I'm back from the agency that buys for the state technical colleges. It is about to tender for a small six-axis industrial robot arm, for bench cells where apprentices learn assembly, testing and machine loading. The framework takes 3,000 arms a year. Price and upkeep are scored, so our works cost should stay near €4,500 an arm, without the controller.

**Work**
- It carries 4 kg, with the load's centre up to 50 mm in front of the tool flange, at a reach of 475 mm from shoulder axis to wrist centre. Exercises repeat all day, so treat full load at full reach as continuous.
- It repeats within ±0.02 mm.
- It turns at the base at least 200° each way, at 400°/s or faster. No axis is slower than 250°/s.
- It hands parts over its own top: the forearm swings at least 180°, from level in front to level behind.

**Fit**
- Existing bench plates have M12 threads on a 134 mm square. The base may take 200 × 300 mm, sockets included.
- Tools follow ISO 9409-1-31.5-4-M5. They need eight signal cores and two 4 mm air lines at 6 bar, brought to the forearm.
- The existing controller supplies 200 V servo outputs and 24 V, and reads joint angles over RS-485. Its floor cables end in a 31-contact MIL-DTL-26482 shell 24 plug and an M23 plug.
- One technician lifts it onto the bench: 25 kg at most.

**Surroundings and upkeep**
- The workshops are dry and indoors; IP40 is required. No cable or hose may run outside the arm.
- The arm holds its pose when power fails. With the drives stopped, a trapped hand must be freed from the arm itself.
- Cells may stand a year without mains, and the arm must still know its joint angles.
- College technicians change belts and reset the joints' zero with ordinary hand tools.

# The design

**1. What 4 kg at full stretch asks of the joints**

The load's centre lies 64 + 50 = 114 mm beyond the wrist axis, so 589 mm from the shoulder. I estimate 4.2 kg for the lower arm, 2.0 for the elbow, 2.5 for the forearm and 0.8 for the wrist.

- Shoulder: 9.81 × (4 × 0.589 + 4.2 × 0.11 + 2 × 0.225 + 2.5 × 0.375 + 0.8 × 0.475) = 45 Nm.
- Elbow: 9.81 × (4 × 0.364 + 2.5 × 0.15 + 0.8 × 0.25) = 20 Nm.
- Wrist tilt: 9.81 × (4 × 0.114 + 0.8 × 0.025) = 4.7 Nm. Forearm roll sees the same with the wrist bent.

The stretched arm has about 2.1 kg m² about the base axis.

**2. Forks at shoulder and elbow**

The links are 225 and 250 mm long. An arm hung on one side would be simpler, but the base axis's peak of 127 Nm would then tilt the shoulder reducer's own bearing. A second bearing, 82 mm away in a bolted support, turns that into a pair of 127 / 0.082 = 1.5 kN radial forces. The outer rings slide in their bores, so only the reducer locates each link sideways.

The elbow fork is 86 mm wide and takes the 83 mm forearm neck between its cheeks. With the lower arm cranked back, the forearm can swing over the top and fold down.

**3. Motors beside their reducers**

A 96 mm motor in line with the shoulder reducer would end 149 mm from the middle; the cover ends at 86. I lay the motors alongside and drive by timing belt. The supports opposite the reducers are hollow and take the harness. Each motor slides 1.5 mm either way to tighten its belt.

**4. Reducers without play**

One arcminute of play is 0.16 mm at the flange, 539 mm out. That rules out ordinary planetary reducers, so all six axes have strain wave units with crossed roller bearings. Motors come in three sizes only, which serves the price. The motor column is rated torque at 3,000 rpm × ratio × 0.75 for losses.

| Axis | Steady need, Nm | Drive rated / peak, Nm | Motor gives, Nm | Total ratio | Speed, °/s | Motor rpm |
|---|---|---|---|---|---|---|
| 1 | none | 51 / 127 | 72 | 75 | 460 | 5,750 |
| 2 | 45 | 52 / 107 | 96 | 101 | 360 | 6,060 |
| 3 | 20 | 31 / 70 | 60 | 126 | 280 | 5,890 |
| 4 | 4.7 | 7 / 20 | 12 | 62.5 | 560 | 5,830 |
| 5 | 4.7 | 5 / 11 | 17 | 90 | 420 | 6,300 |
| 6 | inertia | 3.5 / 8.3 | 9.6 | 50 | 750 | 6,250 |

All stay below the motors' 6,500 rpm. Axis 1 reaches full speed in 8.0 / (127 / 2.1) = 0.13 s.

**5. A wrist without a motor in it**

A motor behind the flange would add 0.43 kg at the wrist and take two leads across the tilt axis, where every tilt would twist them. Motor 6 therefore sits in the forearm and drives through a belt and a pair of mitre gears. The price is coupling: tilting the wrist also turns axis 6, and the controller must correct it.

**6. More than a full turn at the base**

A fixed stop cannot allow 400° of travel. A loose dog lies in curved tracks in both links, is picked up by one and stopped by the other at ±233°. At full speed it meets ½ × 2.1 × 8.0² = 67 J. The dog is soft aluminium with a row of holes that crush, so the dog is replaced and not the castings. I estimate that it takes 75 J; the spinning motor and reducer parts add to the blow, the wave generator alone about ½ × 0.32 × (400 × 0.02)² = 10 J. That is too much: a longer or thicker dog is to be worked out, then tested. Forearm roll has a smaller one; shoulder and elbow end on rubber. The shoulder brings ½ × 2.1 × 6.3² = 42 J to a damper 4 mm thick, so at least 10 kN to the castings; it needs deeper dampers or a crushing stop, still to be sized.

Thirteen leads and hoses pass axis 1, with a section of 211 mm². They fill half of a 23 mm acetal sleeve, which keeps them off the fast hollow shaft. Loops under the sleeve take up the twist; their life at ±230° is to be tested.

**7. Motor 1 in a rear box**

The motor stands upright at the back of the base, shaft down. Its belt pulls on a tube about 79 mm below the reducer's face, so a web in the base carries a bearing close above the pulley. The floor sockets stand on turrets 20 mm further out, to leave room for leads behind the motor.

With the arm upright and axis 2 at peak, the floor sees 107 Nm plus about 235 N × 0.327 m: about 185 Nm, or 0.7 kN on each rear or front bolt.

**8. Hollow castings for the links**

A base milled from solid starts as 178 × 160 × 143 mm, or 11 kg of aluminium. Pressure die casting cannot use the sand cores that these undercut hollows need. Gravity die casting in A356 over sand cores gives walls of about 4 mm at 3,000 a year, and serves the cost aim. Thin covers have no such hollows and are pressure die cast in A380. One fork cover fits both sides.

**9. Angles, brakes and user lines**

Each motor has a resolver and a spring-applied 24 V brake. A board behind the front hatch reads the resolvers and talks RS-485. A 1.2 Ah cell at an estimated 0.1 mA lasts 12,000 h, about 16 months. A button at the rear releases the brakes. User signals and air end in a hub on the forearm.

**Making**
- Base, swing and its support, lower arm and its support, elbow housing, wrist fork, wrist body: gravity die cast, milled, painted. Bores and joint faces get machining stock; covered openings let cores and tools in.
- Nine kinds of cover, hatch and hub included: pressure die cast with draft, joint faces milled.
- Extension ring, trunnion, input shaft: turned 6061-T6. Pulleys: turned from toothed bar.
- Bevel shaft and tool flange: turned C45. Sleeves and cable guard: turned acetal.
- Stop dogs: milled 1050-H14, hard anodised. Dampers: moulded NBR.
- Bottom, tie and motor plates: laser-cut steel. Cable brackets: stamped. Measurement board: FR4, etched and populated.
- Bought: motors, reducers, belts, motor pulleys, mitre gears, bearings, connectors, battery, screws.

**Assembly and service**
1. Fit reducer 1, its shaft, bearing and pulley under the swing; lay in the dog; lower the swing into the base and screw it from below.
2. Slide in motor 1 with its belt, and lift the belt over the pulley through the floor window.
3. From the open left side, fit reducer 2, lower arm, swing support and motor 2. Repeat at the elbow.
4. Build the forearm and wrist on the bench, screw it to the housing, then add motor 4.
5. Draw in and tie the harness, test earth and brakes, close the covers.
6. Set zero with a 3 mm gauge pin in the notches at each joint.

**Check**
- 4 kg at 475 mm: met for steady torque, with 45 of 52 Nm at the shoulder and 4.7 of 5 at the wrist, where only 0.2 Nm rests on an estimated mass. Reducer life and motor heat are to be tested.
- ±0.02 mm: to be tested.
- Base turn and speeds: met by ratio, ±230° at 460°/s; slowest axis 280°/s.
- Over the top: met, 205°.
- Bench space: met, 160 × 254 mm with sockets. Bolt square (134 mm, 13.5 mm holes), tool flange (four M5 on 31.5 mm), floor plugs (31 contacts and M23) and user lines (eight cores, two 4 mm hoses): met.
- Mass: met as drawn, 21 of 25 kg; the parts still to be added must fit in the 4 kg left.
- IP40: to be tested, including a probe towards belt 5 and its pulley. No outside cables: met, the harness runs inside axes 1 to 4.
- Holding pose: every motor has a brake, and the shoulder's must hold 45 / 101 = 0.45 Nm; to be tested. Freeing a hand: missed. The button works only while the cabinet's 24 V is on, and it frees every axis, so someone must support the arm. A selector must let the button free one brake at a time, and a 24 V battery in the base, good for a year without mains, must feed it when the cabinet is dead; a freed joint still sinks, so the helper stays. Room and wiring for both are to be worked out, then tried on a dummy hand with the cabinet off and 4 kg on the flange.
- A year without mains: about 16 months estimated; to be tested.
- Upkeep: belts 2, 3, 5 and 6 are reached under covers. Without its belt no joint is held by its brake, so the manual must have the load taken off and the arm propped first. Belts 1 and 4 encircle the harness, which must be drawn back first, and belt 1 also needs the arm off the bench; for these two the need is missed. The leads and hoses that run through these two belts must unplug beside them; room for the plugs is to be worked out. Resetting zero takes one pin: met.
- €4,500: not costed; quotes for motors, reducers and castings must settle it before release. Cast links, three motor sizes and the shared fork cover serve it.

Other weak spots:
- At axis 1's full acceleration the load can ask 4 × 0.589 × 60 × 0.114 = 16 Nm of axis 5, whose peak is 11; axis 2's peak can ask 4 × 0.589 × 107 / 2.1 × 0.114 = 14 Nm. The controller must then slow axis 1 or 2.
- The bolted elbow support works at its friction limit, so a proper margin against slip at peak load is missed, and the wall beside one of its screws is thin. More or larger screws and a thicker wall must give it that margin; their size, and their room between motor 3 and the folding forearm, are to be worked out, and they add some weight.
- After a crash at speed, the stops must be inspected and changed.

The model that follows does not yet have the new brake release, the stronger elbow support, the plugs beside belts 1 and 4 or the stronger stops at base and shoulder. All four must come before its release.

design.py (build123d, millimetres) builds the pieces and their assembly, and ends with product, the parts list, where each made piece names the folder of its shop programs. Its other words: bodies: what moves as one, the first standing still; joins: how the copies of a body hold; joints: a tree, each at 0 in the pose drawn; stops: copies that meet at the end of a range; couples: gears, screws, belts and cables; followers: pushed along until they touch; cables: drawn only; order: each copy with the way it comes from, and how far; show: about six seconds of the product at work; stands: false if it is held, hung or bolted down; mounted: what a wall, door or bench holds; yearly: how many are made in a year; spec: the ratings, loads, sizes and flows of such a product; drives: what moves each axis; tools: tool points with their payload. Part 1 of 4:

FILE: design.py
"""Six-axis industrial arm, 4 kg at 475 mm. It faces -x; belts and gears lie on its +y side, support cheeks and harness on its -y side."""

import math
from functools import cache
from typing import NamedTuple

from build123d import *


# ---------------------------------------------------------------- Axes
SHOULDER_H = 327
ARM_L = 225
ELBOW_OFFSET = 10
FOREARM_L = 250
FLANGE_L = 64
LEAN = 25

ON_BASE = Location()
ON_ARM = Pos(0, 0, SHOULDER_H) * Rot(0, LEAN, 0)
ON_ELBOW = ON_ARM * Pos(0, 0, ARM_L)
ON_FORK = ON_ELBOW * Pos(0, 0, ELBOW_OFFSET)
ON_WRIST = ON_FORK * Pos(-FOREARM_L, 0, 0)

# ---------------------------------------------------------------- Shop sizes
WALL = 4  # cast links
SKIN = 2.5  # die-cast covers
PANEL = 4  # where a cover carries connectors
STOCK = 1.2  # on cast faces that are machined
SPOT = 0.5  # depth of a spot face
DRAFT = 0.012  # a side, for each mm along the pull
LEAD_IN = 0.5
SEAM = 0.3
TRAVEL = 1.5  # a motor slides this far each way to tighten its belt
PITCH = {2: 0.4, 2.5: 0.45, 3: 0.5, 4: 0.7, 5: 0.8, 12: 1}
CLEARANCE = {2: 2.4, 2.5: 2.9, 3: 3.4, 4: 4.5, 5: 5.5}
HEAD = {2: (3.8, 1.5), 2.5: (4.5, 2), 3: (5.5, 2.5), 4: (7, 3), 5: (8.5, 4)}  # ISO 4762: head, key
WASHER = {3: (3.2, 7, 0.5), 4: (4.3, 9, 0.8)}  # ISO 7089: bore, outside, thickness
MARK_W, MARK_L = 3, 5  # zero marks
DRILL_POINT = math.tan(math.radians(20))


# ---------------------------------------------------------------- Sketching
# A chain is an outline drawn anticlockwise round circles (u, v, r); a negative r is a hollow curve.
# Along x, (u, v) is (y, z); along y it is (x, z); along z it is (x, y). A level is the third coordinate.
def sign(up):
    return -1 if up[0] == "-" else 1


def spot(axis, u, v, level):
    return Vector({"x": (level, u, v), "y": (u, level, v), "z": (u, v, level)}[axis[-1]])


def facing(up, at, level, across=(1, 0)):
    """The place whose z points along up and whose x points along across."""
    return Plane(spot(up, *at, level), spot(up, *across, 0), spot(up, 0, 0, sign(up))).location


def rect(u0, u1, v0, v1, r):
    return [(u0 + r, v0 + r, r), (u1 - r, v0 + r, r), (u1 - r, v1 - r, r), (u0 + r, v1 - r, r)]


def polar(at, r, angle):
    return at[0] + r * math.cos(math.radians(angle)), at[1] + r * math.sin(math.radians(angle))


def ring(pcd, count, first=0, at=(0, 0)):
    return [polar(at, pcd / 2, first + 360 * k / count) for k in range(count)]


def both(points):
    """Points and their mirror images across u = 0."""
    return [(side * u, v) for side in (-1, 1) for u, v in points]


def both_v(points):
    return [(u, side * v) for side in (-1, 1) for u, v in points]


def arcs(chain, inset=0):
    """Start, middle and end of each arc of a chain; straight tangents join them."""
    ways = [math.degrees(math.atan2(b[1] - a[1], b[0] - a[0]) - math.acos((a[2] - b[2]) / math.dist(a[:2], b[:2])))
        for a, b in zip(chain, chain[1:] + chain[:1])]
    found = []
    for k, (u, v, r) in enumerate(chain):
        sweep = (ways[k] - ways[k - 1]) % 360 - 360 * (r < 0)
        found.append([polar((u, v), r - inset, ways[k - 1] + sweep * part) for part in (0, 0.5, 1)])
    return found


def outline(chain, axis="z", level=0, inset=0):
    bows = [[spot(axis, *p, level) for p in arc] for arc in arcs(chain, inset)]
    return Wire([edge for a, b in zip(bows, bows[1:] + bows[:1]) for edge in (Edge.make_three_point_arc(*a), Edge.make_line(a[2], b[0]))])


def prism(chain, axis, *levels, rounds=()):
    """A chain drawn through levels, each a number or (level, inset); rounds lists (level, edge radius)."""
    body = Solid.make_loft([outline(chain, axis, *(h if isinstance(h, tuple) else (h,))) for h in levels], ruled=True)
    for level, r in rounds:
        body = body.fillet(r, body.edges().filter_by_position(Axis((0, 0, 0), spot(axis, 0, 0, 1)), level - 0.01, level + 0.01))
    return body


def drafted(chain, y0, y1, inset=0, rounds=()):
    """A chain drawn along y, widest at the parting y = 0."""
    levels = sorted({y0, y1, 0} if y0 < 0 < y1 else {y0, y1})
    return prism(chain, "y", *[(y, inset + DRAFT * abs(y)) for y in levels], rounds=rounds)


def turned(axis, profile, at=(0, 0)):
    """A closed profile of (r, level) or (r, level, corner radius) revolved about an axis through at."""
    corners = [spot(axis, at[0] + p[0], at[1], p[1]) for p in profile]
    face = Face(Wire.make_polygon(corners))
    for p, corner in zip(profile, corners):
        if len(p) > 2:
            face = face.fillet_2d(p[2], [face.vertices().sort_by_distance(corner)[0]])
    return Solid.revolve(face, 360, Axis(spot(axis, *at, 0), spot(axis, 0, 0, 1)))


def stepped(axis, *steps, at=(0, 0)):
    """A stepped round from level, diameter, level, diameter, ..., level."""
    walls = [(d / 2, h) for k, d in enumerate(steps[1::2]) for h in (steps[2 * k], steps[2 * k + 2])]
    return turned(axis, [(0, steps[0]), *walls, (0, steps[-1])], at)


def block(x0, x1, y0, y1, z0, z1):
    (x0, x1), (y0, y1), (z0, z1) = sorted((x0, x1)), sorted((y0, y1)), sorted((z0, z1))
    return Solid.make_box(x1 - x0, y1 - y0, z1 - z0, Plane((x0, y0, z0)))


def bow(axis, at, r, first, last, width, level, other):
    """A curved slot about at, whose round ends have their centres at the angles first and last."""
    sides = [[polar(at, r + way * width / 2, angle) for angle in (first, (first + last) / 2, last)] for way in (1, -1)]
    ends = [[polar(polar(at, r, angle), width / 2, angle + way * turn) for turn in (0, 90, 180)] for angle, way in ((first, -1), (last, 1))]
    rim = Wire([Edge.make_three_point_arc(*[spot(axis, *p, level) for p in arc]) for arc in sides + ends])
    return Solid.extrude(Face(rim), spot(axis, 0, 0, other - level))


def bosses(points, r, axis, *levels, spine, flare=2):
    """Screw bosses, each tied by a rib to the wall that lies away from the line spine."""
    (u0, v0), (u1, v1) = spine
    found = []
    for u, v in points:
        t = min(max(((u - u0) * (u1 - u0) + (v - v0) * (v1 - v0)) / math.dist(*spine) ** 2, 0), 1)
        away = math.degrees(math.atan2(v - v0 - t * (v1 - v0), u - u0 - t * (u1 - u0)))
        found.append(prism([(u, v, r), (*polar((u, v), 26, away), r + flare)], axis, *levels))
    return found


def flowing(rows, wall=0):
    """A smooth body up z through rows (z, x0, x1, half width, fullness), with draft from y = 0."""
    sections = []
    for z, x0, x1, half, full in rows:
        mid, long, wide = (x0 + x1) / 2, (x1 - x0) / 2 - wall, half - wall
        halves = []
        for side in (1, -1):
            points = []
            for k in range(13):
                c, s = math.cos(k * math.pi / 12), math.sin(k * math.pi / 12)
                r = (abs(c) ** full + abs(s) ** full) ** (-1 / full)
                points.append(Vector(mid + side * (long - 2 * DRAFT * wide * r * s) * r * c, side * wide * r * s, z))
            ways = [Vector(-2 * DRAFT * side, way * side, 0) * (wide * math.pi / 12) for way in (1, -1)]
            halves.append(Edge.make_spline(points, ways, parameters=list(range(13)), scale=False))
        sections.append(Wire(halves))
    return Solid.make_loft(sections)


# ---------------------------------------------------------------- Machined features and screws
class Cut(NamedTuple):
    """One machined feature, cut from the side up, between the levels top and floor.
    face and pocket take a chain (with d, an island of that diameter stays at along);
    seat, spigot, bore, spot, drill, ream, tap and slot take centres and a diameter;
    notch takes its inner and outer end and a width; track takes a centre, a width, and as along its radius and end angles."""
    kind: str
    up: str
    top: float
    floor: float
    at: list
    d: float = 0
    along: tuple = (0, 1)


class Bolts(NamedTuple):
    """A pattern of screws whose heads look along up and bear on the level seat; over a slot or a terminal each has a washer."""
    size: float
    length: float
    up: str
    seat: float
    at: list
    standard: str = "ISO4762"
    washer: bool = False

    @property
    def lift(self):
        return WASHER[self.size][2] if self.washer else 0

    def clear(self, face):
        """Clearance holes, drilled from the mating face."""
        return Cut("drill", flipped(self.up), face, self.seat + sign(self.up), self.at, CLEARANCE[self.size])

    def through(self, face):
        """Clearance holes, drilled from the head's side."""
        return Cut("drill", self.up, self.seat, face - sign(self.up), self.at, CLEARANCE[self.size])

    def sunk(self, top, d):
        return Cut("spot", self.up, top, self.seat, self.at, d)

    def slots(self, face, along):
        return Cut("slot", self.up, self.seat, face - sign(self.up) * 0.5, self.at, CLEARANCE[self.size], along)

    def tapped(self, face):
        return Cut("tap", self.up, face, self.seat - sign(self.up) * (self.length - self.lift + 2 * PITCH[self.size]), self.at, self.size)

    def places(self, frame):
        return [frame * facing(self.up, at, self.seat) for at in self.at]


def flipped(up):
    return ("+" if sign(up) < 0 else "-") + up[1]


def cutters(cut):
    """The solids that a feature takes away."""
    kind, up, top, floor, at, d, along = cut
    s, r = sign(up), d / 2
    if kind in ("face", "pocket"):
        return [prism(at, up, floor, top) - stepped(up, floor, d, top, at=along) if d else prism(at, up, floor, top)]
    if kind == "slot":
        return [prism([(u + way * along[0], v + way * along[1], r) for way in (-TRAVEL, TRAVEL)], up, floor, top) for u, v in at]
    if kind == "notch":
        return [prism([(*end, r) for end in at], up, floor, top)]
    if kind == "track":
        return [bow(up, at[0], *along, d, floor, top)]
    if kind == "spigot":
        profile = [(r, floor), (r + 4, floor), (r + 4, top), (r - LEAD_IN, top), (r, top - s * LEAD_IN)]
    elif kind == "seat":
        profile = [(0, floor), (r, floor), (r, top - s * LEAD_IN), (r + LEAD_IN, top), (0, top)]
    elif kind == "tap":
        core, deep = (d - PITCH[d]) / 2, floor - s * 2 * PITCH[d]
        profile = [(0, deep - s * core * DRILL_POINT), (core, deep), (core, floor), (r, floor), (r, top), (0, top)]
    elif kind == "ream":
        core, deep = round(d - 0.2, 1) / 2, floor - s * 0.6
        profile = [(0, deep - s * core * DRILL_POINT), (core, deep), (core, floor), (r, floor), (r, top), (0, top)]
    elif kind == "drill":
        profile = [(0, floor - s * r * DRILL_POINT), (r, floor), (r, top), (0, top)]
    else:
        profile = [(0, floor), (r, floor), (r, top), (0, top)]
    return [turned(up, profile, centre) for centre in at]


def faced(up, level):
    return Cut("face", up, level + sign(up) * 3 * STOCK, level, rect(-400, 400, -400, 400, 10))


def mark(up, face, centre, r, angle, length=MARK_L):
    """A notch in the rim of a joint's face. The other link has its like; at the axis's zero they are in line and a 3 mm gauge pin lies in both."""
    return Cut("notch", up, face + sign(up), face - sign(up) * length, [polar(centre, r + out, angle) for out in (0, 2 * MARK_W)], MARK_W)


def machined(blank, cuts):
    with BuildPart() as piece:
        add(blank)
        for stage in (("face", "pocket"), ("bore", "spot"), ("seat", "spigot", "slot", "track", "notch"), ("drill", "ream", "tap")):
            if solids := [solid for cut in cuts if cut.kind in stage for solid in cutters(cut)]:
                add(solids, mode=Mode.SUBTRACT)
    return piece.part


# ---------------------------------------------------------------- Drive units, all
class Motor(NamedTuple):
    watts: int
    frame: float
    length: float
    shaft: float
    reach: float
    pilot: float
    pcd: float
    screw: float
    grams: tuple  # stator, rotor, brake, resolver


class Gear(NamedTuple):
    """A hat-type strain wave unit: ring gear's face at z = 0, flexspline flange's face at z = length."""
    size: int
    ratio: int
    flange_d: float
    flange_t: float
    ring_d: float
    length: float
    flange_holes: tuple  # circle, count, first angle
    ring_holes: tuple
    screw: float
    shaft: float
    hollow: float
    grams: tuple  # flexspline, ring gear, wave generator


class CupGear(NamedTuple):
    """A cup-type strain wave unit: output face at z = 0, input at the far end."""
    ratio: int
    output_d: float
    case_d: float
    length: float
    flange_z: tuple
    shoulder: float  # on the input shaft
    reach: float
    grams: tuple  # case, output, wave generator


class Pulley(NamedTuple):
    """The teeth lie from start to start + width; the hub begins at hub_z.
    On axes 1 to 3 a key drives it and a set screw holds it along the shaft; the small ones have two set screws on flats at right angles."""
    teeth: int
    pitch: float
    bore: float
    hub_d: float
    hub_l: float
    start: float
    width: float
    screw: float
    hub_z: float = 0

    @property
    def pitch_r(self):
        return self.teeth * self.pitch / math.pi / 2

    @property
    def r(self):
        return self.pitch_r - CORD_DEPTH[self.pitch]

    @property
    def screw_z(self):
        return self.hub_z + self.hub_l / 2

    @property
    def screw_ways(self):
        return ["+y"] if self.bore in KEYS else ["+y", "+x"]


class Sleeve(NamedTuple):
    d: float
    bore: float
    length: float
    seat: float
    seat_l: float
    tail: float = 0  # a second seat, at the far end
    tail_l: float = 0


class Stop(NamedTuple):
    """A dog lies in a track of each link. The end of the turning link's track picks it up and pushes it to the end of the fixed link's."""
    r: float
    width: float
    depth: float
    half: float  # half the angle of the dog
    lug: float  # half the angle that the turning link's track leaves standing
    cells: int  # holes across the dog, which close up in a crash

    @property
    def travel(self):
        return STOP_ANGLE - (180 - self.lug - self.half)

    @property
    def dog_width(self):
        return self.width - DOG_PLAY

    @property
    def dog_height(self):
        return 2 * self.depth + JOINT_GAP - DOG_PLAY

    @property
    def cell(self):
        return Cut("drill", "+z", self.width / 2, -self.width / 2 - 1, [(0, 0)], CELL_D)

    @property
    def cell_places(self):
        angles = [math.degrees(CELL_PITCH / self.r) * (k - (self.cells - 1) / 2) for k in range(self.cells)]
        return [Rot(0, 0, angle) * facing("+x", (0, self.dog_height / 2), self.r) for angle in angles]

    def track(self, up, face, centre, middle, fixed):
        half = self.travel + self.half if fixed else 180 - self.lug
        return Cut("track", up, face + sign(up), face - sign(up) * self.depth, [centre], self.width, (self.r, middle - half, middle + half))


CORD_DEPTH = {2: 0.254, 3: 0.381}  # 2GT and 3GT belts: from the pulley's tips to the pitch line
GROOVE = {2: [(0.75, 0), (0.65, 0.04), (0.6, 0.13), (0, 0.76)], 3: [(1.16, 0), (0.99, 0.06), (0.9, 0.22), (0, 1.17)]}  # 2GT, 3GT: half width, depth
KEYS, KEY_L, KEY_BACK = {10: (3, 1.8, 1.4), 14: (5, 3, 2.3), 38: (5, 3, 2.3)}, 10, 7  # DIN 6885 A, by shaft: side, depth in shaft and in hub
MOTOR_400 = Motor(400, 60, 96, 14, 22, 50, 70, 4, (900, 330, 330, 90))
MOTOR_200 = Motor(200, 50, 90, 10, 19, 40, 51, 3, (560, 200, 220, 70))
MOTOR_80 = Motor(80, 38, 62, 6, 16.5, 25, 42, 3, (230, 75, 90, 35))
GEAR_1 = Gear(25, 50, 110, 16.5, 90, 44, (101, 12, 15), (77, 12, 15), 4, 38, 29, (850, 930, 320))
GEAR_2 = Gear(20, 100, 90, 14, 72, 34, (81, 12, 8.5), (54, 12, 15), 4, 14, 0, (560, 600, 190))
GEAR_3 = Gear(17, 100, 80, 14, 62, 26, (72, 10, 17), (52, 16, 11.25), 3, 10, 0, (430, 350, 100))
GEAR_4 = Gear(14, 50, 70, 10, 54, 30, (63, 6, 45), (46, 6, 30), 3, 24, 20, (230, 260, 70))
GEAR_5 = CupGear(100, 32, 40, 19.5, (18, 20.5), 20, 30.5, (95, 45, 20))
GEAR_6 = CupGear(50, 44, 46, 31, (5, 8), 35, 46, (190, 90, 30))
PULLEY_1 = Pulley(48, 3, 38, 52, 12, 71.5, 11.5, 4)  # a toothed ring on a hollow shaft, which has the hub
PULLEY_2 = Pulley(35, 3, 14, 26, 7, 7, 12, 4)
PULLEY_3 = Pulley(30, 3, 10, 22, 7, 7, 11, 4)
PULLEY_4 = Pulley(55, 2, 24, 32.5, 8, 8, 8.5, 3)
PULLEY_5 = Pulley(36, 2, 6, 16, 5, 5, 5.5, 3)
PULLEY_6 = Pulley(40, 2, 6, 16, 5, 5, 5.5, 3)  # on the bevel shaft
PINION_1 = Pulley(32, 3, 14, 24, 6, 2.5, 11, 3, 14.2)
PINION_2 = Pulley(35, 3, 14, 24, 7.3, 8, 11, 4)
PINION_3 = Pulley(24, 3, 10, 20, 6.3, 7, 10, 3)
PINION_4 = Pulley(44, 2, 6, 16, 5.3, 6, 7, 3)
PINION_5 = PINION_6 = Pulley(40, 2, 6, 14, 8.8, 9.5, 5, 3)
RIM = 0.7  # the flanges of a motor's pulley
FLAT = 0.5  # depth of the flat under a set screw
BELT_T = 1
BIG_BEARING = (50, 65, 7)  # 6810
PULLEY_BEARING = (45, 58, 7)  # 6809, with C3 clearance
WRIST_BEARING = (35, 47, 7)  # 6807
SHAFT_BEARING = (6, 15, 5)  # 696
DOWEL, DOWEL_TIGHT, DOWEL_FREE = (4, 10), 3.98, 4.02  # the pin, and its two reamed holes
GUARD_D, GUARD_T = 59, 2.5  # between the harness and the pulley of axis 1
GUARD_NECK, GUARD_H, MOUTH_R = 28.5, 15.5, 9  # its neck reaches up into the input shaft, and its rounded bore is the sleeve's mouth
SLEEVE_1 = Sleeve(28, 23, 117, 27, 9.6, 25.5, 2.6)
SLEEVE_4 = Sleeve(19, 16, 54, 18, 6.1)
STOP_ANGLE, DOG_PLAY, JOINT_GAP = 233, 0.4, 1
STOP_1, STOP_4 = Stop(61, 7, 5, 38, 9, 9), Stop(38.3, 3, 5, 25, 14, 3)
CELL_D, CELL_PITCH = 6.5, 8
FLANGE_PLAY = 0.6  # the fixed link is bored this much wider than the gear's flange, which leaves its track an inner wall
STRAP_T, BRACKET_HOLE = 1, 12.5  # the harness is tied to brackets of folded strip
BRACKET_W, TIE_T = 18, 1
TIE_LEG = BRACKET_W / 2 + 0.2 + TIE_T / 2


# ---------------------------------------------------------------- Base
FOOT, FOOT_H = rect(-80, 92, -80, 80, 10), 12
FOOT_HOLES = both(both_v([(67, 67)]))  # M12 bolts on a 134 mm square
BASE_PARTING = 10
BARREL_R, BASE_H = 69, 143
BOX_X, BOX_TOP, BOX_R = 98, 140, 14
BOX = [(-48.6, 0, 1), (48.6, 0, 1), (34, BOX_TOP - BOX_R, BOX_R), (-34, BOX_TOP - BOX_R, BOX_R)]
HATCH_X = -48
HATCH = rect(-45, 45, 14, 124, 6)
HATCH_WINDOW = rect(-33, 33, 22, 98, 4)
FLOOR_WINDOW = [(0, 0, 58), (54, -32, 12), (54, 32, 12)]
FLOOR_RECESS = [(u, v, r + 8) for u, v, r in FLOOR_WINDOW]
FLOOR_Z, FLOOR_T = 3, 1
GEAR_1_Z, DECK_Z, SHELF_Z = 108, 101, 129
MOTOR_1_AT, MOTOR_1_Z, PLATE_1_T = (86.7, 0), 39, 4
WEB_Z, WEB_T, WEB_R = 46, PULLEY_BEARING[2], 34  # carries the bearing that takes the pull of belt 1
BASE_BRACKET_Y, BASE_BRACKET_Z = 50, WEB_Z - 1
EARTH_AT, TERMINAL_T = (-38, 104), 0.8
MARK_1 = ((0, 0), 68, 110)
REAR_X = 132
REAR = rect(-48, 48, BASE_PARTING, BOX_TOP, BOX_R)

HATCH_BOLTS = Bolts(3, 8, "-x", HATCH_X - 3, both([(39, 20), (39, 72), (39, 118)]))
REAR_BOLTS = Bolts(4, 30, "+x", 121, both([(39.5, 20), (41.5, 70), (39.5, 130)]))
FLOOR_BOLTS = Bolts(3, 6, "-z", FLOOR_Z - FLOOR_T, both_v([(-54, 31), (0, 62), (62, 46)]), "ISO7380")
DECK_BOLTS = Bolts(4, 14, "-z", DECK_Z, ring(*GEAR_1.ring_holes))
PLATE_1_BOLTS = Bolts(4, 12, "-z", MOTOR_1_Z - PLATE_1_T, both_v([(44, 36), (58, 36)]), washer=True)
MOTOR_1_BOLTS = Bolts(4, 10, "-z", MOTOR_1_Z - PLATE_1_T, ring(MOTOR_400.pcd, 4, 45, MOTOR_1_AT))
BASE_BRACKET_BOLTS = Bolts(3, 5, "-z", BASE_BRACKET_Z - STRAP_T, both(both_v([(BRACKET_HOLE, BASE_BRACKET_Y)])))
EARTH_BOLT = Bolts(4, 8, "+x", BOX_X + TERMINAL_T, [EARTH_AT], washer=True)
BASE_PLUG = Bolts(4, 5, "-x", -66, [(0, 135)], "ISO7380")  # a plug screw


def barrel(inset=0, top=BASE_H + STOCK, bottom=0):
    return turned("z", [(0, bottom), *[(BARREL_R - inset - DRAFT * (z - FOOT_H), z) for z in (bottom, top)], (0, top)])


@cache
def base_skin():
    with BuildPart() as base:
        add(barrel(top=BASE_H + 15, bottom=-10))
        add(prism(BOX, "x", 20, BOX_X + STOCK))
        add(block(-100, 100, -80, 80, 5, 200), mode=Mode.INTERSECT)
        fillet([edge for edge in base.edges() if 20 < (edge @ 0.5).Z < BOX_TOP + 1 and 40 < (edge @ 0.5).X < 68 and edge.bounding_box().max.X < 68], 6)
        add(block(-100, 100, -80, 80, BASE_PARTING, BASE_H + STOCK), mode=Mode.INTERSECT)
        add(prism(FOOT, "z", (-STOCK, 0.3), BASE_PARTING, (FOOT_H, 0.1), rounds=[(FOOT_H, 1.5)]))
    return base.part


def base_web():
    """A bearing ring on two spokes that widen for the cable brackets."""
    bore, top = PULLEY_BEARING[1] / 2 - 1.5, WEB_Z + WEB_T
    with BuildPart() as web:
        add([prism(rect(-half, half, *sorted((side * start, side * BARREL_R)), 4), "z", WEB_Z, WEB_Z + thick) for side in (-1, 1)
            for half, start, thick in ((4.5, bore + 1, WEB_T), (BRACKET_HOLE + 4.5, BASE_BRACKET_Y - 6, WALL))])
        add(turned("z", [(bore, WEB_Z - 3.5), (WEB_R, WEB_Z - 3.5), (WEB_R, top + 1), (bore, top + 1)]))
        add([stepped("z", BASE_BRACKET_Z - STOCK, 7, top, at=at) for at in BASE_BRACKET_BOLTS.at])
    return web.part


@cache
def base_room():
    """The inside."""
    box = rect(-44, 44, 14, BOX_TOP - WALL, 10)
    with BuildPart() as room:
        add(barrel(WALL, SHELF_Z - WALL, FOOT_H))
        add(prism(rect(-44, 44, 14, SHELF_Z - WALL, 10), "x", 20, 64))
        add(prism(box, "x", 63.5, BOX_X + 4))
        add(prism(FLOOR_WINDOW, "z", 0, 20))
        add(block(-80, HATCH_X + 5, -80, 80, BASE_PARTING - 1, BASE_H), mode=Mode.SUBTRACT)
        add(stepped("z", DECK_Z, GEAR_1.ring_d + 10, SHELF_Z), mode=Mode.SUBTRACT)
        add(base_web(), mode=Mode.SUBTRACT)
        add(bosses([*REAR_BOLTS.at, EARTH_AT], 4.5, "x", BOX_X - 12, BOX_X + 5, spine=((0, 55), (0, 100)), flare=-1), mode=Mode.SUBTRACT)
        add([prism(rect(38, 64, *sorted((31.5 * side, 70 * side)), 4), "z", MOTOR_1_Z + 1, MOTOR_1_Z + 8) for side in (-1, 1)], mode=Mode.SUBTRACT)
        add([stepped("z", MOTOR_1_Z - 1, 8, MOTOR_1_Z + 2, at=at) for at in PLATE_1_BOLTS.at], mode=Mode.SUBTRACT)
        add(stepped("z", DECK_Z - 1, PULLEY_BEARING[1] + 7, GEAR_1_Z + STOCK, GEAR_1.ring_d - 3, SHELF_Z, GEAR_1.flange_d - 2, BASE_H + 4))
        add(prism(FLOOR_RECESS, "z", (-4, STOCK), (FLOOR_Z - STOCK, STOCK)))
        add(prism(HATCH_WINDOW, "x", HATCH_X - 3, HATCH_X + 6))
        add(prism(HATCH, "x", (-72, STOCK), (HATCH_X - STOCK, STOCK)))
    return room.part


BASE_CUTS = [
    faced("-z", 0),
    Cut("pocket", "-z", -1, FLOOR_Z, FLOOR_RECESS),
    Cut("drill", "-z", 0, FOOT_H + 1, FOOT_HOLES, 13.5),
    Cut("ream", "-z", 0, 8, both_v([(-30, 72)]), 6),  # for the floor's two guide pins
    FLOOR_BOLTS.tapped(FLOOR_Z),
    Cut("spot", "-z", MOTOR_1_Z - 2, MOTOR_1_Z, PLATE_1_BOLTS.at, 10),
    Cut("tap", "-z", MOTOR_1_Z, MOTOR_1_Z + 9.5, PLATE_1_BOLTS.at, PLATE_1_BOLTS.size),
    Cut("spot", "-z", BASE_BRACKET_Z - 2, BASE_BRACKET_Z, BASE_BRACKET_BOLTS.at, 9),
    BASE_BRACKET_BOLTS.tapped(BASE_BRACKET_Z),
    faced("+z", BASE_H),
    Cut("seat", "+z", BASE_H, SHELF_Z + SPOT, [(0, 0)], GEAR_1.flange_d + FLANGE_PLAY),
    Cut("seat", "+z", SHELF_Z, GEAR_1_Z, [(0, 0)], GEAR_1.ring_d),
    Cut("seat", "+z", WEB_Z + WEB_T + 1, WEB_Z - 0.5, [(0, 0)], PULLEY_BEARING[1]),  # in line with the gear's seat
    DECK_BOLTS.clear(GEAR_1_Z),
    STOP_1.track("+z", BASE_H, (0, 0), 0, True),
    mark("+z", BASE_H, *MARK_1),
    Cut("spot", "+z", FOOT_H + 1, FOOT_H - 1, FOOT_HOLES, 29),  # for ISO 7089 washers of 24 mm
    Cut("pocket", "-x", -BARREL_R - 1, HATCH_X, HATCH),
    HATCH_BOLTS.tapped(HATCH_X),
    BASE_PLUG.sunk(-BARREL_R, 11),
    BASE_PLUG.tapped(BASE_PLUG.seat),
    faced("+x", BOX_X),
    REAR_BOLTS.tapped(BOX_X),
    EARTH_BOLT.tapped(BOX_X),
]


def make_base():
    return machined(base_skin() - base_room(), BASE_CUTS)


BOARD, BOARD_T, BOARD_Z = (60, 70), 1.6, 60
BOARD_HOLES = both(both_v([(25, 30)]))
BOARD_BOLTS = Bolts(3, 6, "+x", HATCH_X + BOARD_T, [(u, BOARD_Z + v) for u, v in BOARD_HOLES])


@cache
def hatch_skin():
    with BuildPart() as hatch:
        add(prism(HATCH, "x", (HATCH_X + STOCK, SEAM), (-72, SEAM + 0.4)))
        add(barrel(), mode=Mode.INTERSECT)
    return hatch.part


@cache
def hatch_room():
    """The inside, with the posts that carry the board."""
    with BuildPart() as room:
        add(prism(HATCH, "x", (HATCH_X + STOCK + 1, 3), (-72, 3.8)))
        add(barrel(SKIN), mode=Mode.INTERSECT)
        add([prism([(u, v, 5.5), (1.3 * u, v, 5.5)], "x", (HATCH_X + 3, 0.5), -66) for u, v in HATCH_BOLTS.at], mode=Mode.SUBTRACT)
        add([turned("x", [(0, HATCH_X + 3), (2.8, HATCH_X + 3), (3.3, -66), (0, -66)], at) for at in BOARD_BOLTS.at], mode=Mode.SUBTRACT)
    return room.part


@cache
def hatch_notches():
    return [prism([(u, v, 3.7), (1.3 * u, v, 3.7)], "x", HATCH_BOLTS.seat, (-66, -0.3)) for u, v in HATCH_BOLTS.at]


HATCH_CUTS = [faced("+x", HATCH_X), BOARD_BOLTS.tapped(HATCH_X), HATCH_BOLTS.clear(HATCH_X)]


def make_hatch():
    return machined(hatch_skin() - hatch_room() - hatch_notches(), HATCH_CUTS)


class Socket(NamedTuple):
    neck: float
    flange: float
    spacing: float
    nose: float
    high: float

    def holes(self, at=(0, 0)):
        return [(at[0] + u, at[1] + v) for u, v in both(both_v([(self.spacing / 2, self.spacing / 2)]))]


BUTTON_AT, USER_AT, AIR_AT = (-27, 113), (-33, 86), [(-33, 36), (-25, 26)]
POWER_AT, SIGNAL_AT = (17, 99), (17, 47)
POWER_SOCKET, SIGNAL_SOCKET = Socket(38.1, 42.9, 34.9, 37, 15), Socket(20, 26, 19.8, 22, 22)  # MIL-DTL-26482 shell 24, and M23
SOCKETS = [(POWER_AT, POWER_SOCKET), (SIGNAL_AT, SIGNAL_SOCKET)]
SOCKET_FLANGE, TURRET_X = 2.5, 152  # the sockets stand on turrets, which make room behind them for their leads
SOCKET_BOLTS = Bolts(3, 6, "+x", TURRET_X + SOCKET_FLANGE, [hole for at, socket in SOCKETS for hole in socket.holes(at)])
BATTERY, BATTERY_AT = (16, 28), (-2, 24)  # the battery comes out with the rear cover
PANEL_X, CLIP_POST, CLIP_W, CLIP_T, CLIP_HOLE = REAR_X - PANEL, 4, 10, 1.2, 13.5
CLIP_BOLT = Bolts(3, 6, "-x", PANEL_X - CLIP_POST - 2 * CLIP_T, [(BATTERY_AT[0], BATTERY_AT[1] + CLIP_HOLE)], "ISO7380")


def turrets(top, inset=0):
    squares = [rect(u - half, u + half, v - half, v + half, 7) for (u, v), socket in SOCKETS for half in [socket.flange / 2 + SKIN]]
    return [prism(square, "x", (PANEL_X - 0.5, inset - 0.6), (top, inset), rounds=[(top, 1.5)]) for square in squares]


@cache
def rear_cover_skin():
    with BuildPart() as cover:
        add(prism(REAR, "x", BOX_X - STOCK, (REAR_X, 0.6), rounds=[(REAR_X, 3)]))
        add(turrets(TURRET_X))
    return cover.part


@cache
def rear_cover_notches():
    return bosses(REAR_BOLTS.at, 4.5, "x", (REAR_BOLTS.seat, 0), (REAR_X + 1, -0.4), spine=((0, 55), (0, 100)))


@cache
def rear_cover_room():
    """The inside."""
    with BuildPart() as room:
        add(prism(REAR, "x", (BOX_X - STOCK - 1, SKIN), (PANEL_X, SKIN + 1), rounds=[(PANEL_X, 1.5)]))
        add(turrets(TURRET_X - PANEL, SKIN))
        add(prism([(*BATTERY_AT, 2), (*CLIP_BOLT.at[0], 3.2)], "x", (PANEL_X - CLIP_POST, 0.2), PANEL_X + 1), mode=Mode.SUBTRACT)
        add(bosses(REAR_BOLTS.at, 4.9, "x", BOX_X - 4, (REAR_X, -0.5), spine=((0, 55), (0, 100)), flare=-4), mode=Mode.SUBTRACT)
        add(bosses(REAR_BOLTS.at, 6.8, "x", REAR_BOLTS.seat - 3, (REAR_X, -0.4), spine=((0, 55), (0, 100))), mode=Mode.SUBTRACT)
    return room.part


REAR_CUTS = [
    faced("-x", BOX_X),
    REAR_BOLTS.clear(BOX_X),
    CLIP_BOLT.tapped(PANEL_X - CLIP_POST),
    *[Cut("bore", "+x", TURRET_X, TURRET_X - PANEL - 0.5, [at], socket.neck + 0.2) for at, socket in SOCKETS],
    Cut("tap", "+x", TURRET_X, TURRET_X - PANEL - 2, SOCKET_BOLTS.at, SOCKET_BOLTS.size),
    *[Cut("tap", "+x", REAR_X, PANEL_X - 2, centres, d) for centres, d in (([BUTTON_AT, USER_AT], 12), (AIR_AT, 5))],
]


def make_rear_cover():
    return machined(rear_cover_skin() - rear_cover_room() - rear_cover_notches(), REAR_CUTS)


# ---------------------------------------------------------------- Swing
SWING_R = 50.5
SHOULDER = (0, SHOULDER_H)
SWING = [(-100, 176, 20), (73, 176, 20), (94, 251, -49.5), (*SHOULDER, SWING_R), (-115.5, 273, -59.5)]
BELLY = [(150, -70, 56, 82, 2.9), (180, -89, 67, 90, 2.75), (210, -101, 78, 96, 2.55), (240, -104, 89, 100, 2.45), (270, -104, 97, 103, 2.45)]
SWING_SEAM, SWING_SIDE, SWING_BEVEL = 76, 86, 17
SWING_RING_R, SWING_Z, SWING_FLOOR, SWING_STEP = 69.5, BASE_H + JOINT_GAP, 160, 176
SWING_GAP = [(-29, 247, -29.5), (150, 213, 9), (150, 400, 9), (-150, 400, 9), (-150, 262, 9), (-68, 262, 9)]
SUPPORT_Y, CHEEK_Y, SWING_WALL_Y = -43, 53, 59
SUPPORT_WALL_Y = SUPPORT_Y - 6
SWING_BARREL_Y, BARREL_2_R = 38, 49
PAD_Y, PAD_HOLES = 87, [(-33, 166), (7, 166)]
MOTOR_2_AT = (-11, 224)
SWING_SPINE = (MOTOR_2_AT, SHOULDER)
SWING_SCREWS = [(4, 370), (-42.5, 332), (-48, 278), (-63, 206), (-16, 184), (39, 195), (37, 268), (42.5, 322)]
SWING_DOWELS = [(-56, 222), (32, 214)]
MARK_2 = (BARREL_2_R, 155)
DAMPER, DAMPER_T, DAMPER_Y = rect(-22, 22, -7, 7, 3), 4, -6
PEGS, PEG_D, PEG_L = both([(14, 0)]), 5, 4
DAMPER_BOSS, DAMPER_BOSS_H = rect(-24, 20, -6, 6, 3), 11  # inside, under the rear damper's pegs
DAMPER_STOPS = [(115, "+x", -20, 66), (-117, "-x", 46.5, 62)]  # angle of axis 2, and the face and place of the lower arm's neck that meet the damper
AT_DAMPER = [Pos(0, 0, SHOULDER_H) * Rot(0, -angle, 0) * facing(up, (DAMPER_Y, z), x - sign(up) * DAMPER_T) for angle, up, x, z in DAMPER_STOPS]

SWING_COVER_BOLTS = {side: Bolts(3, 10, "+y" if side > 0 else "-y", side * (SWING_SEAM + 2), SWING_SCREWS) for side in (-1, 1)}
SWING_BOLTS = Bolts(4, 25, "-z", GEAR_1_Z + GEAR_1.length - GEAR_1.flange_t, ring(*GEAR_1.flange_holes))
GEAR_2_BOLTS = Bolts(4, 14, "+y", SWING_WALL_Y - SPOT, ring(*GEAR_2.flange_holes, SHOULDER))
MOTOR_2_BOLTS = Bolts(4, 12, "+y", SWING_WALL_Y, ring(MOTOR_400.pcd, 4, 45, MOTOR_2_AT), washer=True)
SUPPORT_BOLTS = Bolts(5, 16, "-y", SUPPORT_WALL_Y + SPOT, [(-27, 267), (-48, 245), (-48, 190), (26, 186), (29, 240), (-6, 262)])


def belly(wall=0):
    """The tapering lower half of the swing; above it nothing is cut away."""
    return flowing(BELLY, wall) + block(-90, 90, -95, 95, 255, 400)


def dished(chain, side, seam, outer, bevel, start):
    """The outside of a link from start to the face of its cover: drafted flank, lip, bevel."""
    lip = seam + 2
    levels = [(side * y, DRAFT * y) for y in (start, lip)] + [(side * outer, bevel)]
    return prism(chain, "y", *levels, rounds=[(side * lip, 2), (side * outer, 12)])


def hollowed(chain, side, seam, outer, bevel, land):
    """The inside of a cover."""
    return prism(chain, "y", (side * (seam - STOCK - 1), land - 0.2), (side * (seam + 0.5), land), (side * (outer - SKIN), bevel + 1))


@cache
def swing_shape():
    """The outside of the swing with its support and covers."""
    with BuildPart() as swing:
        add([dished(SWING, side, SWING_SEAM, SWING_SIDE, SWING_BEVEL, 0) for side in (-1, 1)])
        add(belly(), mode=Mode.INTERSECT)
    return swing.part


@cache
def swing_skin():
    with BuildPart() as swing:
        add(swing_shape())
        add(block(-150, 150, SUPPORT_Y - STOCK, -100, SWING_STEP, 400), mode=Mode.SUBTRACT)
        add(block(-150, 150, SWING_SEAM + STOCK, 100, SWING_STEP, 400), mode=Mode.SUBTRACT)
        add(turned("z", [(0, SWING_Z - STOCK), (SWING_RING_R, SWING_Z - STOCK), (SWING_RING_R, 154), (SWING_RING_R - 0.8, 157.5), (SWING_RING_R - 14, 165),
            (0, 165)]))
        add([prism([(*at, 8.5) for at in PAD_HOLES], "y", (side * 70, -0.2), (side * (PAD_Y + STOCK), 0.5)) for side in (-1, 1)])
    return swing.part


def swing_gap(inset=0):
    """The fork's gap, in which the lower arm swings."""
    return prism(SWING_GAP, "y", (SUPPORT_Y - 12, inset), (CHEEK_Y - inset, inset), rounds=[] if inset else [(CHEEK_Y, 3)])


@cache
def swing_fork():
    flare = [(0, SWING_BARREL_Y - STOCK), (BARREL_2_R, SWING_BARREL_Y - STOCK), (BARREL_2_R, CHEEK_Y - 0.2, 5), (BARREL_2_R + 6, CHEEK_Y - 0.2),
        (BARREL_2_R + 8, CHEEK_Y + 1), (0, CHEEK_Y + 1)]
    with BuildPart() as gap:
        add(swing_gap())
        add(turned("y", flare, SHOULDER), mode=Mode.SUBTRACT)
        add([place * prism(DAMPER, "z", (-high, -3), (0, -1.5), rounds=[(0, 1)]) for place, high in zip(AT_DAMPER, (9, 5))], mode=Mode.SUBTRACT)
    return gap.part


@cache
def swing_inside():
    with BuildPart() as inside:
        add(drafted(SWING, -SWING_SEAM - 3, SWING_SEAM + 3, WALL - 0.5))
        add(belly(WALL + 0.5), mode=Mode.INTERSECT)
    return inside.part


@cache
def swing_room():
    """The belly, the belt chamber and the gears' recesses."""
    with BuildPart() as room:
        add(swing_inside())
        add(block(-150, 150, -100, 100, 100, SWING_FLOOR + 1), mode=Mode.SUBTRACT)
        add(swing_gap(-WALL), mode=Mode.SUBTRACT)
        add(block(-150, 150, CHEEK_Y - STOCK, SWING_WALL_Y, 100, 400), mode=Mode.SUBTRACT)
        add(block(-150, 150, SWING_SEAM - 4, 100, 100, SWING_STEP + 4), mode=Mode.SUBTRACT)
        add(block(-150, 150, SUPPORT_Y + 5, -100, SWING_STEP - WALL, SWING_STEP + 4), mode=Mode.SUBTRACT)
        add(block(-150, 150, SUPPORT_Y - 4, -100, SWING_STEP, 400), mode=Mode.SUBTRACT)
        add(block(-150, 150, -SWING_SEAM + 2, -100, 100, 400), mode=Mode.SUBTRACT)
        add(block(-150, -46, SUPPORT_Y - 5, SUPPORT_Y + WALL, SWING_STEP, 400), mode=Mode.SUBTRACT)
        add(bosses(SWING_SCREWS, 4, "y", SWING_WALL_Y - 1, SWING_SEAM + 4, spine=SWING_SPINE, flare=-2), mode=Mode.SUBTRACT)
        add(bosses(SUPPORT_BOLTS.at + SWING_DOWELS, 5, "y", SUPPORT_Y - 5, SUPPORT_Y + 15, spine=((-12, 215), (-12, 225)), flare=-3), mode=Mode.SUBTRACT)
        add(AT_DAMPER[1] * prism(DAMPER_BOSS, "z", -DAMPER_BOSS_H, (-2, -1), rounds=[(-DAMPER_BOSS_H, 2)]), mode=Mode.SUBTRACT)
        add(stepped("y", SWING_BARREL_Y - 3, GEAR_2.flange_d - 3, CHEEK_Y - STOCK, 50, SWING_WALL_Y + 1, at=SHOULDER))
        add(stepped("y", CHEEK_Y - 3, MOTOR_400.pilot + 2 * TRAVEL, SWING_WALL_Y + 1, at=MOTOR_2_AT))
        add(stepped("z", SWING_Z - 4, GEAR_1.flange_d - 3, GEAR_1_Z + GEAR_1.length - STOCK, SLEEVE_1.seat - 3, SWING_FLOOR + 2))
    return room.part


def motor_seat(motor, at, level, r, spare=0, flare=0):
    """A milled seat along y on which the motor slides up and down; spare, and flare at the lower end, leave room for its corners."""
    wide, high = (motor.frame + 1 + spare) / 2, motor.frame / 2 + TRAVEL
    low, top = (rect(at[0] - half, at[0] + half, at[1] - high, at[1] + high + spare, r) for half in (wide + flare, wide))
    return Cut("pocket", "-y", level - 3, level, low[:2] + top[2:])


SWING_CUTS = [
    Cut("face", "-z", SWING_Z - 3, SWING_Z, rect(-72, 72, -72, 72, 10)),
    Cut("seat", "-z", SWING_Z, GEAR_1_Z + GEAR_1.length, [(0, 0)], GEAR_1.flange_d),
    Cut("seat", "-z", GEAR_1_Z + GEAR_1.length, SWING_FLOOR + 1.5, [(0, 0)], SLEEVE_1.seat),
    Cut("tap", "-z", GEAR_1_Z + GEAR_1.length, SWING_FLOOR + 3, SWING_BOLTS.at, SWING_BOLTS.size),
    STOP_1.track("-z", SWING_Z, (0, 0), 0, False),
    mark("-z", SWING_Z, *MARK_1),
    Cut("face", "+y", PAD_Y + 3, PAD_Y, rect(-60, 40, 140, 190, 5)),
    Cut("pocket", "+y", SWING_SEAM + 3, SWING_SEAM, rect(-110, 90, SWING_STEP, 395, 9)),
    SWING_COVER_BOLTS[1].tapped(SWING_SEAM),
    Cut("tap", "+y", PAD_Y, PAD_Y - 8, PAD_HOLES, 5),
    GEAR_2_BOLTS.sunk(SWING_WALL_Y + 1, 8),
    GEAR_2_BOLTS.through(CHEEK_Y - STOCK),
    MOTOR_2_BOLTS.slots(CHEEK_Y - STOCK, (0, 1)),
    Cut("face", "-y", -PAD_Y - 3, -PAD_Y, rect(-60, 40, 140, 190, 5)),
    Cut("pocket", "-y", SUPPORT_Y - 3, SUPPORT_Y, rect(-115, 95, SWING_STEP, 295, 9)),
    Cut("bore", "-y", SWING_BARREL_Y - 3, SWING_BARREL_Y, [SHOULDER], 2 * BARREL_2_R + 1),
    Cut("seat", "-y", SWING_BARREL_Y, CHEEK_Y, [SHOULDER], GEAR_2.flange_d),
    motor_seat(MOTOR_400, MOTOR_2_AT, CHEEK_Y, 10.5, 1, 3.5),
    SUPPORT_BOLTS.tapped(SUPPORT_Y),
    Cut("ream", "-y", SUPPORT_Y, SUPPORT_Y + 6, SWING_DOWELS, DOWEL_TIGHT),
    Cut("tap", "-y", -PAD_Y, -PAD_Y + 8, PAD_HOLES, 5),
    mark("-y", SWING_BARREL_Y, SHOULDER, *MARK_2),
]
PEG_HOLE = Cut("spot", "+z", 1, -PEG_L - 0.5, PEGS, PEG_D)


def make_swing():
    blank = machined(swing_skin() - swing_fork() - swing_room(), SWING_CUTS)
    with BuildPart() as swing:
        add(blank)
        add([place * hole for place in AT_DAMPER for hole in cutters(PEG_HOLE)], mode=Mode.SUBTRACT)
    return swing.part


def make_damper():
    """Ends the travel of axis 2, two degrees past its range. Its pegs are pressed into the swing."""
    r = PEG_D / 2 + 0.04
    with BuildPart() as damper:
        add(prism(DAMPER, "z", 0, (DAMPER_T, 0.2), rounds=[(DAMPER_T, 1)]))
        add([turned("z", [(0, 0), (r, 0), (r, 1 - PEG_L), (r - LEAD_IN, -PEG_L), (0, -PEG_L)], at) for at in PEGS])
    return damper.part


def spigot(at, face, y):
    """The hollow journal of a support cheek, with the shoulder for its bearing's inner ring."""
    return turned("y", [(0, face - 2), (BIG_BEARING[0] / 2 + 2.5, face - 2), (BIG_BEARING[0] / 2 + 2, y + 1), (BIG_BEARING[0] / 2 + 1.8, y + 1),
        (BIG_BEARING[0] / 2 + STOCK, y + BIG_BEARING[2] + STOCK), (0, y + BIG_BEARING[2] + STOCK)], at)


def spigot_cuts(at, y):
    return [Cut("bore", "+y", y + BIG_BEARING[2] + 3, y + BIG_BEARING[2], [at], BIG_BEARING[0] + 6),
        Cut("spigot", "+y", y + BIG_BEARING[2], y, [at], BIG_BEARING[0] + 0.02)]

def bracket_bolts(at):
    return Bolts(3, 5, "-y", BRACKET_Y - STRAP_T, [(at[0], at[1] + side * BRACKET_HOLE) for side in (-1, 1)])


def bracket_posts(bolts):
    return [stepped("y", BRACKET_Y - STOCK, 7.5, SUPPORT_Y, at=at) for at in bolts.at]


def bracket_cuts(bolts):
    return [Cut("spot", "-y", BRACKET_Y - 2, BRACKET_Y, bolts.at, 9), bolts.tapped(BRACKET_Y)]


BEARING_2_Y = SUPPORT_Y + 1.5
BRACKET_Y = -51
SWING_BRACKET_AT, ARM_BRACKET_AT = (0, 286), (5, 168)
SWING_BRACKET_BOLTS, ARM_BRACKET_BOLTS = bracket_bolts(SWING_BRACKET_AT), bracket_bolts(ARM_BRACKET_AT)


@cache
def swing_support_skin():
    with BuildPart() as support:
        add(swing_shape())
        add(block(-150, 150, -SWING_SEAM - STOCK, SUPPORT_Y + STOCK, SWING_STEP + SEAM, 400), mode=Mode.INTERSECT)
        add(spigot(SHOULDER, SUPPORT_Y, BEARING_2_Y))
    return support.part


@cache
def swing_support_room():
    """The cable chamber."""
    with BuildPart() as room:
        add(swing_inside())
        add(block(-150, 150, -100, SUPPORT_WALL_Y, SWING_STEP + WALL + 0.5, 400), mode=Mode.INTERSECT)
        add(bosses(SWING_SCREWS, 4, "y", -SWING_SEAM + 12, -SWING_SEAM - 4, spine=SWING_SPINE, flare=-2), mode=Mode.SUBTRACT)
        add(bracket_posts(SWING_BRACKET_BOLTS), mode=Mode.SUBTRACT)
        add(stepped("y", SUPPORT_WALL_Y - 1, 41, BEARING_2_Y + 12, at=SHOULDER))
        add(prism(rect(-42.5, 20.5, 184, 255.5, 9), "y", SUPPORT_WALL_Y - 1, SUPPORT_Y + 4))  # motor 2 comes out through it
    return room.part


SWING_SUPPORT_CUTS = [
    *spigot_cuts(SHOULDER, BEARING_2_Y),
    Cut("face", "+y", BEARING_2_Y - 0.01, SUPPORT_Y, rect(-120, 120, 150, 400, 10), BIG_BEARING[0] + 4, SHOULDER),
    SUPPORT_BOLTS.clear(SUPPORT_Y),
    Cut("ream", "+y", SUPPORT_Y, SUPPORT_WALL_Y - 1, SWING_DOWELS, DOWEL_FREE),
    faced("-y", -SWING_SEAM),
    SWING_COVER_BOLTS[-1].tapped(-SWING_SEAM),
    SUPPORT_BOLTS.sunk(SUPPORT_WALL_Y - 1, 9),
    *bracket_cuts(SWING_BRACKET_BOLTS),
]


def make_swing_support():
    return machined(swing_support_skin() - swing_support_room(), SWING_SUPPORT_CUTS)


def cover_bosses(points, side, seam, outer, spine):
    return bosses(points, 5.5, "y", (side * (seam - STOCK - 2), 0.4), side * outer, spine=spine)


def cover_notches(bolts, outer, spine):
    """The screws' recesses, which run out at the cover's edge."""
    return bosses(bolts.at, 3.6, "y", bolts.seat, (sign(bolts.up) * (outer + 1), -0.2), spine=spine)


def cover_cuts(bolts, seam):
    return [faced(flipped(bolts.up), sign(bolts.up) * seam), bolts.clear(sign(bolts.up) * seam)]


def user_threads(up, outer, points, size, depth):
    return [Cut("spot", up, sign(up) * (outer + 1), sign(up) * (outer - 0.3), points, 7), Cut("tap", up, sign(up) * outer, sign(up) * (outer - depth), points, size)]


@cache
def swing_cover_skin(side):
    with BuildPart() as cover:
        add(swing_shape())
        add(prism(rect(-150, 150, SWING_STEP + SEAM, 400, 5), "y", side * (SWING_SEAM - STOCK), (side * (SWING_SIDE + 2), 0.3)), mode=Mode.INTERSECT)
    return cover.part


@cache
def swing_cover_room(side):
    with BuildPart() as room:
        add(hollowed(SWING, side, SWING_SEAM, SWING_SIDE, SWING_BEVEL, 4.5))
        add(flowing(BELLY, 3.2) + block(-90, 90, -95, 95, 255, 400), mode=Mode.INTERSECT)
        add(prism(rect(-150, 150, SWING_STEP + 3, 400, 5), "y", side * (SWING_SEAM - 4), (side * SWING_SIDE, 0.4)), mode=Mode.INTERSECT)
        add(cover_bosses(SWING_SCREWS, side, SWING_SEAM, SWING_SIDE, SWING_SPINE), mode=Mode.SUBTRACT)
    return room.part


def swing_cover_notches(side):
    return cover_notches(SWING_COVER_BOLTS[side], SWING_SIDE, SWING_SPINE)


SWING_COVER_CUTS = {side: cover_cuts(bolts, SWING_SEAM) for side, bolts in SWING_COVER_BOLTS.items()}


@cache
def make_swing_cover():
    return machined(swing_cover_skin(1) - swing_cover_room(1) - swing_cover_notches(1), SWING_COVER_CUTS[1])


def make_swing_support_cover():
    with BuildPart() as cover:
        mirror(make_swing_cover(), Plane.XZ)
    return cover.part


# ---------------------------------------------------------------- Lower arm
ELBOW, ELBOW_R = (0, ARM_L), 44.5
MOTOR_3_AT, CROSSBAR_R = (11, 104), 37.5
ARM = [(*MOTOR_3_AT, CROSSBAR_R), (*ELBOW, ELBOW_R), (-86, 165, -59.5)]
NECK = [(12, -42, 45, 35, 4), (32, -32, 46, 35, 4), (52, -22, 46.5, 34.5, 4), (72, -20, 46.5, 39, 4), (92, -20, 45, 48, 4)]
CROSSBAR_FRONT, BROW_AT, BROW_R = -20.7, (-2, 116), 18.7  # the crossbar is flat in front, where the forearm folds down to it
ARM_GAP = [(*BROW_AT, -BROW_R), (*MOTOR_3_AT, -CROSSBAR_R + 1.2), (82, 40, 9), (110, 40, 9), (110, 300, 9), (-90, 300, 9), (-90, 79, 9),
    (CROSSBAR_FRONT - 9, 79, 9)]
HARNESS_WAY = rect(-3, 27, 68, 84, 6)  # under motor 3
ARM_SEAM, ARM_SIDE, ARM_BEVEL = 76, 85, 16
ARM_CHEEK_Y, ARM_SPLIT_Y, ARM_SPLIT_Z = 43, -28, 55
ARM_SUPPORT_WALL_Y = -ARM_CHEEK_Y - WALL  # the floor of the cable chamber
ARM_BARREL_Y = (SUPPORT_Y + 1, SWING_BARREL_Y - 1)
GEAR_2_Y = CHEEK_Y - GEAR_2.length
ARM_DECK_Y, ARM_WALL_Y = GEAR_2_Y - 6, (60, 65)
ARM_SPINE = (MOTOR_3_AT, ELBOW)
ARM_SCREWS = [(13, 73), (41, 135), (39, 193), (28, 250), (-32, 245), (-24, 188), (-20, 130)]
ARM_THREADS = [(-5, 90), (33, 91)]  # for the user's equipment
ARM_DOWELS = [(15, 61), (11, 135.5)]
BUFFER_AT, BUFFER_D, BUFFER_Y = (21, 162), 16, 33
BUFFER_STOPS = (-206.5, 56)  # the angles of axis 3 at which the elbow's two lugs meet the buffer
MARK_3 = (ELBOW_R - 1, 90)

ARM_COVER_BOLTS = {side: Bolts(3, 10, "+y" if side > 0 else "-y", side * (ARM_SEAM + 2), ARM_SCREWS) for side in (-1, 1)}
ARM_BOLTS = Bolts(4, 12, "-y", ARM_DECK_Y + SPOT, ring(*GEAR_2.ring_holes))
GEAR_3_BOLTS = Bolts(3, 12, "+y", ARM_WALL_Y[1] - SPOT, ring(*GEAR_3.flange_holes, ELBOW))
MOTOR_3_BOLTS = Bolts(3, 10, "+y", ARM_WALL_Y[1], ring(MOTOR_200.pcd, 4, 45, MOTOR_3_AT), washer=True)
ROOT_BOLTS = Bolts(5, 16, "-y", -35, [(-5, 62), (36, 63)])
CHEEK_BOLTS = Bolts(5, 25, "-y", ARM_SUPPORT_WALL_Y + 2, [(4, 135.3), (18, 135.3)])
CHEEK_PAD_Z, CHEEK_PAD_END = 131, ARM_SPLIT_Y + 14  # their pad, over motor 3
BUFFER_BOLT = Bolts(5, 16, "-y", BUFFER_Y + 5, [BUFFER_AT])


@cache
def arm_shape():
    """The outside of the lower arm with its support, less the covers."""
    with BuildPart() as arm:
        add(drafted(ARM, -ARM_SEAM - STOCK, ARM_SEAM + STOCK))
        add(flowing(NECK))
        add(prism([(*at, 7) for at in ROOT_BOLTS.at] + [(*MOTOR_3_AT, CROSSBAR_R - 5)], "y", -16, (-39, 0.4), rounds=[(-39, 2)]))
    return arm.part


@cache
def arm_gap():
    """The fork's gap over the crossbar, in which the elbow swings."""
    with BuildPart() as gap:
        add(prism(ARM_GAP, "y", -ARM_CHEEK_Y, ARM_CHEEK_Y, rounds=[(-ARM_CHEEK_Y, 6), (ARM_CHEEK_Y, 6)]))
        add(arm_scoops())
        add(block(0, 120, -70, 70, 0, MOTOR_3_AT[1]), mode=Mode.SUBTRACT)
    return gap.part


@cache
def arm_scoops(inset=0):
    """The chamfers on the cheeks' inner edges, front and rear."""
    y = ARM_CHEEK_Y - 7
    with BuildPart() as scoops:
        add([prism([(near, -y + 4, 4), (far, -y - 28, 4), (far, y + 28, 4), (near, y - 4, 4)][::way], "z", (low, inset), (ARM_L - 5, inset))
            for near, far, low, way in ((3, -60, 78, -1), (21, 66, 100, 1))])
        add(prism(ARM_GAP, "y", (-70, inset), (70, inset)), mode=Mode.INTERSECT)
        add(stepped("y", -80, 2 * (ELBOW_R - 0.2 + inset), 80, at=ELBOW), mode=Mode.SUBTRACT)
    return scoops.part


def motor_tube(y0, y1):
    """The crossbar's inside."""
    return stepped("y", y0, 2 * (CROSSBAR_R - 5), y1, at=MOTOR_3_AT) & block(CROSSBAR_FRONT + WALL, 60, y0, y1, 0, ARM_L)


@cache
def arm_skin():
    y0, y1 = ARM_BARREL_Y[0] - STOCK, ARM_BARREL_Y[1] + STOCK
    with BuildPart() as arm:
        add(arm_shape())
        add(block(-100, 100, ARM_SPLIT_Y - STOCK, -100, ARM_SPLIT_Z, 300), mode=Mode.SUBTRACT)
        add(turned("y", [(0, y0), (BARREL_2_R, y0), (BARREL_2_R + 0.5, 0), (BARREL_2_R, y1), (0, y1)]))
    return arm.part


@cache
def arm_room():
    """The barrel, neck, motor tube and belt chamber."""
    inner = 2 * (BARREL_2_R - WALL)
    with BuildPart() as room:
        add(drafted(ARM, ARM_CHEEK_Y + WALL, ARM_SEAM + 4, WALL - 0.5))
        add(arm_scoops(-WALL), mode=Mode.SUBTRACT)
        add(motor_tube(ARM_SPLIT_Y - 4, ARM_WALL_Y[0]))
        add(prism(HARNESS_WAY, "y", ARM_SPLIT_Y - 4, ARM_SPLIT_Y + 9))
        add(flowing(NECK[1:], WALL + 0.5) & block(-50, 50, ARM_SPLIT_Y + WALL, 50, 0, 88))
        add(stepped("y", ARM_DECK_Y, 2 * BARREL_2_R, 50), mode=Mode.SUBTRACT)
        add(stepped("y", 40, 2 * ELBOW_R - 1, ARM_WALL_Y[1], at=ELBOW), mode=Mode.SUBTRACT)
        add(stepped("y", ARM_WALL_Y[0] - STOCK, 2 * CROSSBAR_R, ARM_WALL_Y[1], at=MOTOR_3_AT), mode=Mode.SUBTRACT)
        add(stepped("y", 40, 13, ARM_CHEEK_Y + 16.5, at=BUFFER_AT), mode=Mode.SUBTRACT)
        add(bosses(ARM_SCREWS, 4, "y", ARM_WALL_Y[1] - 1, ARM_SEAM + 5, spine=ARM_SPINE, flare=-2), mode=Mode.SUBTRACT)
        add(block(-9, 31, ARM_SPLIT_Y - 5, CHEEK_PAD_END, CHEEK_PAD_Z, 145), mode=Mode.SUBTRACT)
        add(block(-30, 50, ARM_SPLIT_Y - 5, ARM_SPLIT_Y + 8, ARM_SPLIT_Z, 66), mode=Mode.SUBTRACT)
        add(bosses(ROOT_BOLTS.at, 5, "y", ARM_SPLIT_Y - 5, ARM_SPLIT_Y + 15, spine=((15, 50), (15, 70))), mode=Mode.SUBTRACT)
        add(stepped("y", ARM_BARREL_Y[0] - 4, BIG_BEARING[1] - 3, -33, inner, ARM_DECK_Y, 36, GEAR_2_Y + STOCK, GEAR_2.ring_d - 3, GEAR_2_Y + 4, inner,
            ARM_BARREL_Y[1] + 4))
        add(stepped("y", ARM_CHEEK_Y - 2, GEAR_3.flange_d - 3, ARM_WALL_Y[0] - STOCK, 44, ARM_WALL_Y[1] + 1, at=ELBOW))
        add(stepped("y", ARM_WALL_Y[0] - 3, MOTOR_200.pilot + 2 * TRAVEL, ARM_WALL_Y[1] + 1, at=MOTOR_3_AT))
    return room.part
